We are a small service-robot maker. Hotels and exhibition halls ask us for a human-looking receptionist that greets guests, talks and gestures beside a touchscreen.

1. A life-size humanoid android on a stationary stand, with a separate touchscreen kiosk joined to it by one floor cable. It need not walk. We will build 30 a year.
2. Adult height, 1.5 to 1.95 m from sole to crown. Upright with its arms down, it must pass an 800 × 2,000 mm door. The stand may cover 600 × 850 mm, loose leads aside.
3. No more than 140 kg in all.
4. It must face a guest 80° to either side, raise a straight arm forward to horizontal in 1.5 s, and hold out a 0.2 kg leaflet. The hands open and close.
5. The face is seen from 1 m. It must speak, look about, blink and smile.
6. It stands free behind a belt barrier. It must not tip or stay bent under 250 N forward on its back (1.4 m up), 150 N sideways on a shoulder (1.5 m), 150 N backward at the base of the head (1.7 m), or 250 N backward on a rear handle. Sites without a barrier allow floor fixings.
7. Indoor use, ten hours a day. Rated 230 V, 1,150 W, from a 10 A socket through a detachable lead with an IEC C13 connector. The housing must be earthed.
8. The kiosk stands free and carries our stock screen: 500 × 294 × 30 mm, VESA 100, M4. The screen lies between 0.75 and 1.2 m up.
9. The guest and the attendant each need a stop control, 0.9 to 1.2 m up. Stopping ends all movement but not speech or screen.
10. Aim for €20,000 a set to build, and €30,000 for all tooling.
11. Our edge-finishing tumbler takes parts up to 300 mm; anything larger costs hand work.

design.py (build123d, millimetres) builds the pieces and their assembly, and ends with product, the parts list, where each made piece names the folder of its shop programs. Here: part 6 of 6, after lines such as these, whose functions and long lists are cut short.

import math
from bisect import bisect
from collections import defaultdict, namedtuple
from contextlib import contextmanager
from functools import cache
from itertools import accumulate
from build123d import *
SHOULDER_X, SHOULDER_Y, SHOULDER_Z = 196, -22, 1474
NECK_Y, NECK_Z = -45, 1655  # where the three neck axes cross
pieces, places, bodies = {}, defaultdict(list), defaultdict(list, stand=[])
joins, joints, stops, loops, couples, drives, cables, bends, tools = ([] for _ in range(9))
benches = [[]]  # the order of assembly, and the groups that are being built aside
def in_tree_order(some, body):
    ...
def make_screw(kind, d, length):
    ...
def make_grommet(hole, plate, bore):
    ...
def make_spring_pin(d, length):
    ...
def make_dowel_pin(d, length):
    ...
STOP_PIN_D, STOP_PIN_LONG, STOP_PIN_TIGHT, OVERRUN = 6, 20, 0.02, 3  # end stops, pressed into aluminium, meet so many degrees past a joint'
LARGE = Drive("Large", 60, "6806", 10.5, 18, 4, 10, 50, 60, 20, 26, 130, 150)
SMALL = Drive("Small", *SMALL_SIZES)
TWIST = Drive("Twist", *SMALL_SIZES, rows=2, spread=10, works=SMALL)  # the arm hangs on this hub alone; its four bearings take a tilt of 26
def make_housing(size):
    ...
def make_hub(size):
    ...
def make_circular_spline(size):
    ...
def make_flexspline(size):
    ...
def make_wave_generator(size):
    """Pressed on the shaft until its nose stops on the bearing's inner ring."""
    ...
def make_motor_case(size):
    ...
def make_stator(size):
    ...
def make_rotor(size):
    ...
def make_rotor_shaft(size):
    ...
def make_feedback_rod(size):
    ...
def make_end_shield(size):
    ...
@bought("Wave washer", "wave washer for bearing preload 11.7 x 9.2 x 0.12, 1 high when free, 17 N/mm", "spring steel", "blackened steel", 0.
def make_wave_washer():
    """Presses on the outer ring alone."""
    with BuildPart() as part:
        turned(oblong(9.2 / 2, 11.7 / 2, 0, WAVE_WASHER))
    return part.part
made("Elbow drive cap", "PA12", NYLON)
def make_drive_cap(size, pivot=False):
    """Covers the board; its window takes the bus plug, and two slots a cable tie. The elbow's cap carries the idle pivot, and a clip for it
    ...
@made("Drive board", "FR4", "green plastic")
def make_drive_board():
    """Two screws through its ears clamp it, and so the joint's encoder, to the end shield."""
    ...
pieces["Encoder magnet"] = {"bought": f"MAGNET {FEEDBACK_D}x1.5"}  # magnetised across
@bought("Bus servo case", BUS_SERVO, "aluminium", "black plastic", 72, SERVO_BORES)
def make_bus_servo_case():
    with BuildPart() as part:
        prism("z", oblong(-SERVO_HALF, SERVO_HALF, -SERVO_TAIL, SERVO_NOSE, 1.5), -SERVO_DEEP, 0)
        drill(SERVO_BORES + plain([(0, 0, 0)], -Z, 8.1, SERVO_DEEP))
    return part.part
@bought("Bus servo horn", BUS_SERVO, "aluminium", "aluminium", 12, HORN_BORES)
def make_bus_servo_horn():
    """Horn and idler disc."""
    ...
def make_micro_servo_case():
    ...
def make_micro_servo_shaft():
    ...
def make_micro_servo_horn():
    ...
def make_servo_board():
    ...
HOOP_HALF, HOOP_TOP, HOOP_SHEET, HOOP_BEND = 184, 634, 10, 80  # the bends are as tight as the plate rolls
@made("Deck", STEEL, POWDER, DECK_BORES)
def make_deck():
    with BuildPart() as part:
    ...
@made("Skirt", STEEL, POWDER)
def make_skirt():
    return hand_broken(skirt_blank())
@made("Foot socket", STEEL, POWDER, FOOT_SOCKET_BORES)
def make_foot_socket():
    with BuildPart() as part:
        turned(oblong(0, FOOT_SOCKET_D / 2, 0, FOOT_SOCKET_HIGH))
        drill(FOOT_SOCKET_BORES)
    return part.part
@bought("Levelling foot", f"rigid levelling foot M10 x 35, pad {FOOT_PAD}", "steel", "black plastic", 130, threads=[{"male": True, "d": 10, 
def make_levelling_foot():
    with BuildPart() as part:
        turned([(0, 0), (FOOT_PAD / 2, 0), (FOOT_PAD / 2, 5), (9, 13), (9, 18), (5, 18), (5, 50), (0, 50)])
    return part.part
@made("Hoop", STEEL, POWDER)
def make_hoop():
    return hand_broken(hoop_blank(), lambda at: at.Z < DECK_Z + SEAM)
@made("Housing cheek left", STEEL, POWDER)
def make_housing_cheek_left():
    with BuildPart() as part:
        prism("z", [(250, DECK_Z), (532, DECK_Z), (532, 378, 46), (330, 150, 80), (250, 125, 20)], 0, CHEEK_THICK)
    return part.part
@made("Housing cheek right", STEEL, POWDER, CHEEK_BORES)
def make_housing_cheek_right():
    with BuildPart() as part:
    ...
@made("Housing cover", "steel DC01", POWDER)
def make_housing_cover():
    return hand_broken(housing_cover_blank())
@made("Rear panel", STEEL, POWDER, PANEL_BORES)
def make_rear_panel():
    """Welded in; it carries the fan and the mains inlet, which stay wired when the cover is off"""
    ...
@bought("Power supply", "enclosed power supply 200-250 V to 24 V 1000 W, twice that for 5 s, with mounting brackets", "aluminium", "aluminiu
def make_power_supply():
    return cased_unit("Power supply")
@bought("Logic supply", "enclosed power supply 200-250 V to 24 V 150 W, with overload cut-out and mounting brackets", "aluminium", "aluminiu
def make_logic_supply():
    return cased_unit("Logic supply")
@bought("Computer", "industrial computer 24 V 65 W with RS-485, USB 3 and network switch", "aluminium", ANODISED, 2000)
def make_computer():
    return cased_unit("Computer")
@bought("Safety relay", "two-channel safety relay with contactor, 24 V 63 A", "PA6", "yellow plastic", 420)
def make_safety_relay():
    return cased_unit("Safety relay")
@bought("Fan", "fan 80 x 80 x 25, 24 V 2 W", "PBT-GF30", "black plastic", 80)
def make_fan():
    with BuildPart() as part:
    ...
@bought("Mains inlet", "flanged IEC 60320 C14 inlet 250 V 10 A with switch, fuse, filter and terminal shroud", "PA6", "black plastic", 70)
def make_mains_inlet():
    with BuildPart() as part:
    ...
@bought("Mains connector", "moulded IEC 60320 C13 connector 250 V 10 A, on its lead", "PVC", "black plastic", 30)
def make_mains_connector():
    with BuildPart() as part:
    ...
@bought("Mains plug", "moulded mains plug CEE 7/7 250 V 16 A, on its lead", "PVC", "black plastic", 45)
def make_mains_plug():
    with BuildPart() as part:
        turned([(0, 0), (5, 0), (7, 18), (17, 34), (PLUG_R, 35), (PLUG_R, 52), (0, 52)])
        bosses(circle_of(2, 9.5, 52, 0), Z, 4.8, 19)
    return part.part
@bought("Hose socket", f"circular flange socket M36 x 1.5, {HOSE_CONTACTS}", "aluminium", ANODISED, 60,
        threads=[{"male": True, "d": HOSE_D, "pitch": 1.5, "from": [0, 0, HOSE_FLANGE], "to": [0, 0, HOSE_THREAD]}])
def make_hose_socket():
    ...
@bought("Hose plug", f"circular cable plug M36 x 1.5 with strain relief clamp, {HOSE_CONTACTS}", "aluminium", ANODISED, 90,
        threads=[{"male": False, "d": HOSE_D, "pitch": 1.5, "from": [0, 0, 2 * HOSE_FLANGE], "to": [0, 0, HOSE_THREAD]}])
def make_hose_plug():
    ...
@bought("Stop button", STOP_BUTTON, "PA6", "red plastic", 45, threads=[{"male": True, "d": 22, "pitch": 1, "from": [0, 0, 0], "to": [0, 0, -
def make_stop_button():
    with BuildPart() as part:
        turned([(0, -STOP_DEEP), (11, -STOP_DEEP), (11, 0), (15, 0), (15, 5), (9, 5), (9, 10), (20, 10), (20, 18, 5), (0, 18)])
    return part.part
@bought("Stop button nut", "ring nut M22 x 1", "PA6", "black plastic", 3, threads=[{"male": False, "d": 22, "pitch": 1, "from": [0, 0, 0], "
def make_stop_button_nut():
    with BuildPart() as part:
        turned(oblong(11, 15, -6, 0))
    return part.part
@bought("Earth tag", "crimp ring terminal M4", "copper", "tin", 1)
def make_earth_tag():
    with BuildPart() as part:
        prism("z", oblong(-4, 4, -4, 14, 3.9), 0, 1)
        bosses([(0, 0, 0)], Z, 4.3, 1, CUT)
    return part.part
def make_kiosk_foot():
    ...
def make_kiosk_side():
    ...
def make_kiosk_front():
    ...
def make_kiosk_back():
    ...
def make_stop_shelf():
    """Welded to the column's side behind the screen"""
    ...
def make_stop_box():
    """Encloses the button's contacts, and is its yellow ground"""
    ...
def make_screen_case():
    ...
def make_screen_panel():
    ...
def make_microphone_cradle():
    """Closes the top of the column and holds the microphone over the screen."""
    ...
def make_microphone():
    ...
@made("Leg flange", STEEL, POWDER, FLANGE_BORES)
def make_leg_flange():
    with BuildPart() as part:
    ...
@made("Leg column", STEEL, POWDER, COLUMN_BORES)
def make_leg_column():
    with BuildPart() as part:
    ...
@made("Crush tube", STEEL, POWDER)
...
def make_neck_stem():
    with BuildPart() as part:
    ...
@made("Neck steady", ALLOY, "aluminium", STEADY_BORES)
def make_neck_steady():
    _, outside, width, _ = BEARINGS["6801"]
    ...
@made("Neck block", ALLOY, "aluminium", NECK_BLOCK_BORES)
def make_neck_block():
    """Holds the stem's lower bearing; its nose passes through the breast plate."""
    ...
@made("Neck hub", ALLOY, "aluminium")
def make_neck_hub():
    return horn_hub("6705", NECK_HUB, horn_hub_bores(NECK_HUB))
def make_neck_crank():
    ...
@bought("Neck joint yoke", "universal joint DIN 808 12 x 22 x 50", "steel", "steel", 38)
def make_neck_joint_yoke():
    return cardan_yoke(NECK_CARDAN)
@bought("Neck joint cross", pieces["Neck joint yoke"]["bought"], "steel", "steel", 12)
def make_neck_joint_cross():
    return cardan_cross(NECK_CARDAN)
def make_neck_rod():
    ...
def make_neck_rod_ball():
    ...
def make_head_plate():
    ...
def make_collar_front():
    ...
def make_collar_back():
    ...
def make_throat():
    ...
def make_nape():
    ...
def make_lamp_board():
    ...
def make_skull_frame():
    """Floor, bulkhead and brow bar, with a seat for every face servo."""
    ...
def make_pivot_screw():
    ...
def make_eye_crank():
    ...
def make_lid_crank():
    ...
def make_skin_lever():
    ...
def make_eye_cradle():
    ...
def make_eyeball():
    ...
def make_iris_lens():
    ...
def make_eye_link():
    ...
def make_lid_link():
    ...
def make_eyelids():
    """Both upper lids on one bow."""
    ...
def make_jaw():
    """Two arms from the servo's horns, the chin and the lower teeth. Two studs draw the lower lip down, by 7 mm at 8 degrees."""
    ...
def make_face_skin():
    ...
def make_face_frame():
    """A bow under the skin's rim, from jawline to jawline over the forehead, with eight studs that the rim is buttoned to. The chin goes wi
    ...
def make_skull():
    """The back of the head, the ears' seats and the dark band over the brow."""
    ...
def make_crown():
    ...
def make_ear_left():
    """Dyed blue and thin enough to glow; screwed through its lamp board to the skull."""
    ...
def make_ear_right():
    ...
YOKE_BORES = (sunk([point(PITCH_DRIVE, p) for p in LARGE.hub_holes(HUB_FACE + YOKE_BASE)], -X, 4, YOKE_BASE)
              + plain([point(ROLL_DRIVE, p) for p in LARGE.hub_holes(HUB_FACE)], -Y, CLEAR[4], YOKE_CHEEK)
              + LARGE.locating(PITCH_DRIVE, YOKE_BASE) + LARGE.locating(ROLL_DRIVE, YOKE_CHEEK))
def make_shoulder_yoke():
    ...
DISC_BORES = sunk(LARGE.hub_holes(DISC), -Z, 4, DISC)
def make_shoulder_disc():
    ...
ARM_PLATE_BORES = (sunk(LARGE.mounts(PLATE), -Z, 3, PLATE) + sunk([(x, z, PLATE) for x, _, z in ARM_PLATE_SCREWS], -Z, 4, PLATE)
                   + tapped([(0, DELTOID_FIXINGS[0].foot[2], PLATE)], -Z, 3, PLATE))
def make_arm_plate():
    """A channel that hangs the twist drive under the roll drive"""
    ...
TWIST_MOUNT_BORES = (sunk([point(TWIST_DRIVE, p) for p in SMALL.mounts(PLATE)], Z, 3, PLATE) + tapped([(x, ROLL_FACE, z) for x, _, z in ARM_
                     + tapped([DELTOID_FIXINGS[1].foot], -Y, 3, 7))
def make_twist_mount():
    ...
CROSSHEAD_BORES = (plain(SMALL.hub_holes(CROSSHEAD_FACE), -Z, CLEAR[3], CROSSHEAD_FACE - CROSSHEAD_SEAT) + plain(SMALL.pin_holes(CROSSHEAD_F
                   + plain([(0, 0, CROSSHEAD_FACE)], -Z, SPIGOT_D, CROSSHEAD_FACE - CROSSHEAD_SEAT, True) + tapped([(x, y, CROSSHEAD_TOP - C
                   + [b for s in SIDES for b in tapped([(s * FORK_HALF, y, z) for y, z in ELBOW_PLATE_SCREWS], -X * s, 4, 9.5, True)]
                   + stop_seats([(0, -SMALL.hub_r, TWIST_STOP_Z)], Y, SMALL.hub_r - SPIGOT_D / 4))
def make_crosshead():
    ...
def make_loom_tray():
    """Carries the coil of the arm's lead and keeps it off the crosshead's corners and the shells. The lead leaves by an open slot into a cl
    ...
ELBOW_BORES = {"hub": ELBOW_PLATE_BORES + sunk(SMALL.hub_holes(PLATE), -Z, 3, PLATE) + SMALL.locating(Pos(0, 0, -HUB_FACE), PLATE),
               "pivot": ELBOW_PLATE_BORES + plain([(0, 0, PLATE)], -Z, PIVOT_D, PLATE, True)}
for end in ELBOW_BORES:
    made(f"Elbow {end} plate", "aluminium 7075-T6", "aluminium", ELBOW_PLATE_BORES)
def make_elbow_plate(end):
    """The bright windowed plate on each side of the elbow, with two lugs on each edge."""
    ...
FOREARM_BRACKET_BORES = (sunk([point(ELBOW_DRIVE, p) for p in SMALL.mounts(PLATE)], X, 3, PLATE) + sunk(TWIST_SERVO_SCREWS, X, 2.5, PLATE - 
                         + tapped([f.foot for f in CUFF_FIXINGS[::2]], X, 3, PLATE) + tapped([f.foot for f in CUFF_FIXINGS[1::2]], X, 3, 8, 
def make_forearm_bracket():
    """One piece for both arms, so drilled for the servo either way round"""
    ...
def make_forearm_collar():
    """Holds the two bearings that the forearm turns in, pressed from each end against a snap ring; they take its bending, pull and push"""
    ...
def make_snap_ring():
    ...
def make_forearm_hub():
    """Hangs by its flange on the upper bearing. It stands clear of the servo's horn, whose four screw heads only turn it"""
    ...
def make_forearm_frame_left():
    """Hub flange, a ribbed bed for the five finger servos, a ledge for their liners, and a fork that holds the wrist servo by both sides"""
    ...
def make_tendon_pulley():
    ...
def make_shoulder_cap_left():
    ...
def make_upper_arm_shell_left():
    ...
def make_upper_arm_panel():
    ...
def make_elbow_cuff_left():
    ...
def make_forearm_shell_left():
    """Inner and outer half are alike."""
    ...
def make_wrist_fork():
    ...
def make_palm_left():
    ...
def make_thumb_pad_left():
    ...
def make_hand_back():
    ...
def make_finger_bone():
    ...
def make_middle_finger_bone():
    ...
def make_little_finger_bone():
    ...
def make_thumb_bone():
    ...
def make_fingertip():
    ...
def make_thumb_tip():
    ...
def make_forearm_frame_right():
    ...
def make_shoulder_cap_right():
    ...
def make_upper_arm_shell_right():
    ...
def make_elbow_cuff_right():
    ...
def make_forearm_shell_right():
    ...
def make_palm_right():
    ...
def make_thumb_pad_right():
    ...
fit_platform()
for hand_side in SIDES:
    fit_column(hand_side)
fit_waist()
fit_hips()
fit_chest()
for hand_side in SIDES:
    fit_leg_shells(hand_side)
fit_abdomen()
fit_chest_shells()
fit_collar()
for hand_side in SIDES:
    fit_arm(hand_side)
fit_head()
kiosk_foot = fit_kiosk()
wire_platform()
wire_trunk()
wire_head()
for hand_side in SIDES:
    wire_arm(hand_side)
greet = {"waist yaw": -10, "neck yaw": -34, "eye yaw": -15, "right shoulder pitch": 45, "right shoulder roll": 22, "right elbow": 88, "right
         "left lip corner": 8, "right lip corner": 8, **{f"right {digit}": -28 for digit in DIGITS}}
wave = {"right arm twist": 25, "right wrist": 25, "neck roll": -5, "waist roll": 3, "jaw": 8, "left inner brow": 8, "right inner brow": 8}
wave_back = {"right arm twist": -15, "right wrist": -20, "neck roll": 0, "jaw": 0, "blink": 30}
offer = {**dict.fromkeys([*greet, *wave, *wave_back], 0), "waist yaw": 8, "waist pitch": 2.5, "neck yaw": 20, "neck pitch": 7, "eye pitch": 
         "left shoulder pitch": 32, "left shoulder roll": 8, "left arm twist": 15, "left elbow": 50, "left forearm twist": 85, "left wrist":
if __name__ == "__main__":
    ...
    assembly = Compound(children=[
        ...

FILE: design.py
        *[place * make_spring_pin(3, 22) for place in places["Spring pin 3x22"]],  # Spring pin 3x22
        *[place * make_head_plate() for place in places["Head plate"]],  # Head plate
        *[place * make_neck_crank() for place in places["Neck crank"]],  # Neck crank
        *[place * make_neck_rod() for place in places["Neck rod"]],  # Neck rod
        *[place * make_neck_rod_ball() for place in places["Neck rod ball"]],  # Neck rod ball
        *[place * make_shoulder_mount_left() for place in places["Shoulder mount left"]],  # Shoulder mount left
        *[place * make_shoulder_mount_right() for place in places["Shoulder mount right"]],  # Shoulder mount right
        *[place * make_back_plate() for place in places["Back plate"]],  # Back plate
        *[place * make_board_spacer() for place in places["Board spacer"]],  # Board spacer
        *[place * make_power_board() for place in places["Power board"]],  # Power board
        *[place * make_shin_front_left() for place in places["Shin front left"]],  # Shin front left
        *[place * make_shin_back_left() for place in places["Shin back left"]],  # Shin back left
        *[place * make_knee_cap() for place in places["Knee cap"]],  # Knee cap
        *[place * make_column_clamp() for place in places["Column clamp"]],  # Column clamp
        *[place * make_thigh_front_left() for place in places["Thigh front left"]],  # Thigh front left
        *[place * make_thigh_back_left() for place in places["Thigh back left"]],  # Thigh back left
        *[place * make_shin_front_right() for place in places["Shin front right"]],  # Shin front right
        *[place * make_shin_back_right() for place in places["Shin back right"]],  # Shin back right
        *[place * make_thigh_front_right() for place in places["Thigh front right"]],  # Thigh front right
        *[place * make_thigh_back_right() for place in places["Thigh back right"]],  # Thigh back right
        *[place * make_rib_band_front() for place in places["Rib band front"]],  # Rib band front
        *[place * make_rib_band_back() for place in places["Rib band back"]],  # Rib band back
        *[place * make_abdomen_front() for place in places["Abdomen front"]],  # Abdomen front
        *[place * make_abdomen_back() for place in places["Abdomen back"]],  # Abdomen back
        *[place * make_abdomen_clip() for place in places["Abdomen clip"]],  # Abdomen clip
        *[place * make_pelvis_front() for place in places["Pelvis front"]],  # Pelvis front
        *[place * make_pelvis_back() for place in places["Pelvis back"]],  # Pelvis back
        *[place * make_chest_front() for place in places["Chest front"]],  # Chest front
        *[place * make_chest_back() for place in places["Chest back"]],  # Chest back
        *[place * make_sensor_bezel() for place in places["Sensor bezel"]],  # Sensor bezel
        *[place * make_collar_front() for place in places["Collar front"]],  # Collar front
        *[place * make_collar_back() for place in places["Collar back"]],  # Collar back
        *[place * make_lamp_board() for place in places["Lamp board"]],  # Lamp board
        *[place * make_nape() for place in places["Nape"]],  # Nape
        *[place * make_throat() for place in places["Throat"]],  # Throat
        *[place * make_pivot_screw() for place in places["Pivot screw"]],  # Pivot screw
        *[place * make_shoulder_yoke() for place in places["Shoulder yoke"]],  # Shoulder yoke
        *[place * make_twist_mount() for place in places["Twist mount"]],  # Twist mount
        *[place * make_grommet(10, 22, 4) for place in places["Grommet 10x22x4"]],  # Grommet 10x22x4
        *[place * make_housing(TWIST) for place in places["Twist housing"]],  # Twist housing
        *[place * make_hub(TWIST) for place in places["Twist hub"]],  # Twist hub
        *[place * make_spring_pin(3, 8) for place in places["Spring pin 3x8"]],  # Spring pin 3x8
        *[place * make_feedback_rod(SMALL) for place in places["Small feedback rod"]],  # Small feedback rod
        *[place * make_flexspline(SMALL) for place in places["Small flexspline"]],  # Small flexspline
        *[place * make_circular_spline(SMALL) for place in places["Small circular spline"]],  # Small circular spline
        *[place * make_motor_case(SMALL) for place in places["Small motor case"]],  # Small motor case
        *[place * make_stator(SMALL) for place in places["Small stator"]],  # Small stator
        *[place * make_rotor_shaft(SMALL) for place in places["Small rotor shaft"]],  # Small rotor shaft
        *[place * make_rotor(SMALL) for place in places["Small rotor"]],  # Small rotor
        *[place * make_wave_generator(SMALL) for place in places["Small wave generator"]],  # Small wave generator
        *[place * make_end_shield(SMALL) for place in places["Small end shield"]],  # Small end shield
        *[place * make_drive_cap(SMALL) for place in places["Small drive cap"]],  # Small drive cap
        *[place * make_arm_plate() for place in places["Arm plate"]],  # Arm plate
        *[place * make_crosshead() for place in places["Crosshead"]],  # Crosshead
        *[place * make_loom_tray() for place in places["Loom tray"]],  # Loom tray
        *[place * make_elbow_plate("hub") for place in places["Elbow hub plate"]],  # Elbow hub plate
        *[place * make_forearm_bracket() for place in places["Forearm bracket"]],  # Forearm bracket
        *[place * make_housing(SMALL) for place in places["Small housing"]],  # Small housing
        *[place * make_hub(SMALL) for place in places["Small hub"]],  # Small hub
        *[place * make_drive_cap(SMALL, pivot=True) for place in places["Elbow drive cap"]],  # Elbow drive cap
        *[place * make_elbow_plate("pivot") for place in places["Elbow pivot plate"]],  # Elbow pivot plate
        *[place * make_forearm_collar() for place in places["Forearm collar"]],  # Forearm collar
        *[place * make_snap_ring() for place in places["Snap ring"]],  # Snap ring
        *[place * make_forearm_hub() for place in places["Forearm hub"]],  # Forearm hub
        *[place * make_elbow_cuff_left() for place in places["Elbow cuff left"]],  # Elbow cuff left
        *[place * make_forearm_frame_left() for place in places["Forearm frame left"]],  # Forearm frame left
        *[place * make_micro_servo_case() for place in places["Micro servo case"]],  # Micro servo case
        *[place * make_micro_servo_shaft() for place in places["Micro servo shaft"]],  # Micro servo shaft
        *[place * make_micro_servo_horn() for place in places["Micro servo horn"]],  # Micro servo horn
        *[place * make_tendon_pulley() for place in places["Tendon pulley"]],  # Tendon pulley
        *[place * make_servo_board() for place in places["Servo board"]],  # Servo board
        *[place * make_palm_left() for place in places["Palm left"]],  # Palm left
        *[place * make_thumb_pad_left() for place in places["Thumb pad left"]],  # Thumb pad left
        *[place * make_hand_back() for place in places["Hand back"]],  # Hand back
        *[place * make_thumb_bone() for place in places["Thumb bone"]],  # Thumb bone
        *[place * make_thumb_tip() for place in places["Thumb tip"]],  # Thumb tip
        *[place * make_dowel_pin(3, 16) for place in places["Dowel pin 3x16"]],  # Dowel pin 3x16
        *[place * make_finger_bone() for place in places["Finger bone"]],  # Finger bone
        *[place * make_fingertip() for place in places["Fingertip"]],  # Fingertip
        *[place * make_middle_finger_bone() for place in places["Middle finger bone"]],  # Middle finger bone
        *[place * make_little_finger_bone() for place in places["Little finger bone"]],  # Little finger bone
        *[place * make_dowel_pin(3, 20) for place in places["Dowel pin 3x20"]],  # Dowel pin 3x20
        *[place * make_dowel_pin(3, 35) for place in places["Dowel pin 3x35"]],  # Dowel pin 3x35
        *[place * make_wrist_fork() for place in places["Wrist fork"]],  # Wrist fork
        *[place * make_forearm_shell_left() for place in places["Forearm shell left"]],  # Forearm shell left
        *[place * make_upper_arm_shell_left() for place in places["Upper arm shell left"]],  # Upper arm shell left
        *[place * make_upper_arm_panel() for place in places["Upper arm panel"]],  # Upper arm panel
        *[place * make_shoulder_disc() for place in places["Shoulder disc"]],  # Shoulder disc
        *[place * make_shoulder_cap_left() for place in places["Shoulder cap left"]],  # Shoulder cap left
        *[place * make_elbow_cuff_right() for place in places["Elbow cuff right"]],  # Elbow cuff right
        *[place * make_forearm_frame_right() for place in places["Forearm frame right"]],  # Forearm frame right
        *[place * make_palm_right() for place in places["Palm right"]],  # Palm right
        *[place * make_thumb_pad_right() for place in places["Thumb pad right"]],  # Thumb pad right
        *[place * make_forearm_shell_right() for place in places["Forearm shell right"]],  # Forearm shell right
        *[place * make_upper_arm_shell_right() for place in places["Upper arm shell right"]],  # Upper arm shell right
        *[place * make_shoulder_cap_right() for place in places["Shoulder cap right"]],  # Shoulder cap right
        *[place * make_skull_frame() for place in places["Skull frame"]],  # Skull frame
        *[place * make_jaw() for place in places["Jaw"]],  # Jaw
        *[place * make_eye_cradle() for place in places["Eye cradle"]],  # Eye cradle
        *[place * make_eye_crank() for place in places["Eye crank"]],  # Eye crank
        *[place * make_eyeball() for place in places["Eyeball"]],  # Eyeball
        *[place * make_iris_lens() for place in places["Iris lens"]],  # Iris lens
        *[place * make_eye_link() for place in places["Eye link"]],  # Eye link
        *[place * make_eyelids() for place in places["Eyelids"]],  # Eyelids
        *[place * make_dowel_pin(2, 6) for place in places["Dowel pin 2x6"]],  # Dowel pin 2x6
        *[place * make_dowel_pin(STOP_PIN_D, STOP_PIN_LONG) for place in places["Dowel pin 6x20"]],  # Dowel pin 6x20
        *[place * make_lid_crank() for place in places["Lid crank"]],  # Lid crank
        *[place * make_lid_link() for place in places["Lid link"]],  # Lid link
        *[place * make_skin_lever() for place in places["Skin lever"]],  # Skin lever
        *[place * make_skull() for place in places["Skull"]],  # Skull
        *[place * make_face_frame() for place in places["Face frame"]],  # Face frame
        *[place * make_ear_left() for place in places["Ear left"]],  # Ear left
        *[place * make_ear_right() for place in places["Ear right"]],  # Ear right
        *[place * make_crown() for place in places["Crown"]],  # Crown
        *[place * make_face_skin() for place in places["Face skin"]],  # Face skin
        *[place * make_kiosk_foot() for place in places["Kiosk foot"]],  # Kiosk foot
        *[place * make_kiosk_back() for place in places["Kiosk back"]],  # Kiosk back
        *[place * make_kiosk_front() for place in places["Kiosk front"]],  # Kiosk front
        *[place * make_kiosk_side() for place in places["Kiosk side"]],  # Kiosk side
        *[place * make_stop_shelf() for place in places["Stop shelf"]],  # Stop shelf
        *[place * make_stop_box() for place in places["Stop box"]],  # Stop box
        *[place * make_grommet(10, 2, 5) for place in places["Grommet 10x2x5"]],  # Grommet 10x2x5
        *[place * make_grommet(10, 4, 5) for place in places["Grommet 10x4x5"]],  # Grommet 10x4x5
        *[place * make_screen_case() for place in places["Screen case"]],  # Screen case
        *[place * make_screen_panel() for place in places["Screen panel"]],  # Screen panel
        *[place * make_microphone_cradle() for place in places["Microphone cradle"]],  # Microphone cradle
        *[place * make_microphone() for place in places["Microphone"]],  # Microphone
        *[place * make_screw("Cap", 4, 10) for place in places["Cap screw M4x10"]],  # Cap screw M4x10
        *[place * make_screw("Button", 4, 8) for place in places["Button screw M4x8"]],  # Button screw M4x8
        *[place * make_screw("Button", 4, 35) for place in places["Button screw M4x35"]],  # Button screw M4x35
        *[place * make_screw("Button", 4, 10) for place in places["Button screw M4x10"]],  # Button screw M4x10
        *[place * make_screw("Cap", 10, 20) for place in places["Cap screw M10x20"]],  # Cap screw M10x20
        *[place * make_screw("Button", 3, 8) for place in places["Button screw M3x8"]],  # Button screw M3x8
        *[place * make_screw("Cap", 3, 50) for place in places["Cap screw M3x50"]],  # Cap screw M3x50
        *[place * make_screw("Cap", 3, 8) for place in places["Cap screw M3x8"]],  # Cap screw M3x8
        *[place * make_screw("Sunk", 3, 8) for place in places["Sunk screw M3x8"]],  # Sunk screw M3x8
        *[place * make_screw("Cap", 5, 20) for place in places["Cap screw M5x20"]],  # Cap screw M5x20
        *[place * make_screw("Cap", 5, 35) for place in places["Cap screw M5x35"]],  # Cap screw M5x35
        *[place * make_screw("Cap", 8, 55) for place in places["Cap screw M8x55"]],  # Cap screw M8x55
        *[place * make_screw("Cap", 6, 25) for place in places["Cap screw M6x25"]],  # Cap screw M6x25
        *[place * make_screw("Button", 4, 12) for place in places["Button screw M4x12"]],  # Button screw M4x12
        *[place * make_screw("Tapping", 2.2, 6.5) for place in places["Tapping screw 2.2x6.5"]],  # Tapping screw 2.2x6.5
        *[place * make_screw("Tapping", 3.5, 16) for place in places["Tapping screw 3.5x16"]],  # Tapping screw 3.5x16
        *[place * make_screw("Button", 5, 12) for place in places["Button screw M5x12"]],  # Button screw M5x12
        *[place * make_screw("Sunk", 2.5, 8) for place in places["Sunk screw M2.5x8"]],  # Sunk screw M2.5x8
        *[place * make_screw("Cap", 2, 20) for place in places["Cap screw M2x20"]],  # Cap screw M2x20
        *[place * make_screw("Button", 2.5, 6) for place in places["Button screw M2.5x6"]],  # Button screw M2.5x6
        *[place * make_screw("Cap", 2, 8) for place in places["Cap screw M2x8"]],  # Cap screw M2x8
        *[place * make_screw("Button", 3, 16) for place in places["Button screw M3x16"]],  # Button screw M3x16
        *[place * make_screw("Sunk", 3, 10) for place in places["Sunk screw M3x10"]],  # Sunk screw M3x10
        *[place * make_screw("Button", 3, 6) for place in places["Button screw M3x6"]],  # Button screw M3x6
        *[place * make_screw("Tapping", 3.5, 13) for place in places["Tapping screw 3.5x13"]],  # Tapping screw 3.5x13
        *[place * make_screw("Tapping", 2.9, 13) for place in places["Tapping screw 2.9x13"]],  # Tapping screw 2.9x13
        *[place * make_screw("Tapping", 2.9, 16) for place in places["Tapping screw 2.9x16"]],  # Tapping screw 2.9x16
        *[place * make_screw("Sunk", 4, 16) for place in places["Sunk screw M4x16"]],  # Sunk screw M4x16
        *[place * make_screw("Cap", 3, 45) for place in places["Cap screw M3x45"]],  # Cap screw M3x45
        *[place * make_screw("Sunk", 4, 12) for place in places["Sunk screw M4x12"]],  # Sunk screw M4x12
        *[place * make_screw("Cap", 3, 25) for place in places["Cap screw M3x25"]],  # Cap screw M3x25
        *[place * make_screw("Sunk", 2.5, 20) for place in places["Sunk screw M2.5x20"]],  # Sunk screw M2.5x20
        *[place * make_screw("Sunk", 4, 30) for place in places["Sunk screw M4x30"]],  # Sunk screw M4x30
        *[place * make_screw("Cap", 2, 3) for place in places["Cap screw M2x3"]],  # Cap screw M2x3
        *[place * make_screw("Cap", 2, 6) for place in places["Cap screw M2x6"]],  # Cap screw M2x6
        *[place * make_screw("Tapping", 2.2, 9.5) for place in places["Tapping screw 2.2x9.5"]],  # Tapping screw 2.2x9.5
        *[place * make_screw("Sunk", 2.5, 10) for place in places["Sunk screw M2.5x10"]],  # Sunk screw M2.5x10
        *[place * make_screw("Tapping", 2.9, 9.5) for place in places["Tapping screw 2.9x9.5"]],  # Tapping screw 2.9x9.5
        *[place * make_screw("Cap", 2, 5) for place in places["Cap screw M2x5"]],  # Cap screw M2x5
        *[place * make_screw("Button", 3, 12) for place in places["Button screw M3x12"]],  # Button screw M3x12
    ])
    product = {
        "name": "Android concierge with touchscreen kiosk",
        "yearly": 30,
        "pieces": pieces,
        "bodies": bodies,
        "joins": joins,
        "joints": in_tree_order(joints, "stand"),
        "stops": stops,
        "loops": loops,
        "couples": couples,
        "bends": bends,  # those that fold in use; the face skin also stretches with its levers, the abdomen with the chest, and all soft covers give at the ends of the ranges
        "drives": drives,
        "tools": tools,
        # Mains 200-250 V, 10 A: fused inlet -> power supply and logic supply; its earth goes to the deck's stud, and from the welded rear panel to the cover.
        # Logic supply, 24 V, cuts out at 6.5 A: unswitched to the computer (4.7 A in all, 0.75 mm2), which feeds fan, kiosk screen and microphone (floor hose)
        #   and the chest's hub and amplifier (right leg, with USB, RS-485 and the stop circuit).
        # Power supply, 24 V 42 A, twice that for 5 s, for the motors alone (33 A rated, 48 A with all at their peaks): through the safety relay, which either stop button
        #   (pelvis; kiosk, through the hose) or an unplugged hose drops, and up the left leg (6 mm2) to the power board. Without power the drive boards short the windings,
        #   and the arms sink slowly.
        # Power board: one slow fuse to each 24 V lead, none over 5 A, so under the 6.5 A of the bus sockets. Leads of 4 and 5 have 0.5 mm2 cores, those of 3 have 0.34 mm2; each has the RS-485 pair.
        #   Each arm: shoulder pitch 4 A (draws 2.5); roll and twist 5 A (4.2); elbow, forearm servo, servo board and wrist servo 5 A (3.9). Waist yaw and each actuator 4 A (2.5).
        #   Neck 3 A (three servos, 1.5). Head 4 A (two servo boards and the jaw servo in a chain, 3). Lamps 1 A.
        # Each of the nine joint drives has its own drive board (three half bridges, limited to 3.25 A or 2.5 A) with the joint's encoder on it and keyed plugs for the motor's
        #   phases and Hall sensors; bus servos and actuators have their drivers inside.
        # 6 V 5 A on each servo board: five finger servos in a forearm; eleven face servos and the two ear lamps on the two in the head.
        # 5 V on the power board: abdomen and throat lamps. USB from the hub: depth camera and face camera; the amplifier drives the speaker.
        "cables": cables,
        "order": benches[0],
        "beside": [kiosk_foot],  # the whole kiosk stands free on this foot
        "show": [{"light": True, "seconds": 0.2}, {"move": greet, "seconds": 1.4}, {"move": wave, "seconds": 0.6}, {"move": wave_back, "seconds": 0.6},
                 {"move": offer, "seconds": 1.8}, {"move": dict.fromkeys(offer, 0), "seconds": 1.4}],
        "spec": {"grams": 108000,  # estimated, with platform and kiosk
                 "volts": 230, "watts": 1150,
                 "loads": [{"on": "Back plate-1", "newtons": 250, "way": [0, -1, 0], "at": [0, FRAME_OUT[1], 1386]},  # shoves from behind and from the side, and a pull on the handle
                           {"on": "Shoulder mount left-1", "newtons": 150, "way": [-1, 0, 0], "at": [MOUNT_X, SHOULDER_Y, SHOULDER_Z]},
                           {"on": "Head plate-1", "newtons": 150, "way": [0, 1, 0], "at": [0, NECK_Y, HEAD_PLATE_TOP]},
                           {"on": "Hoop-1", "newtons": 250, "way": [0, 1, 0], "at": [0, 368, HOOP_TOP]}]},
    }
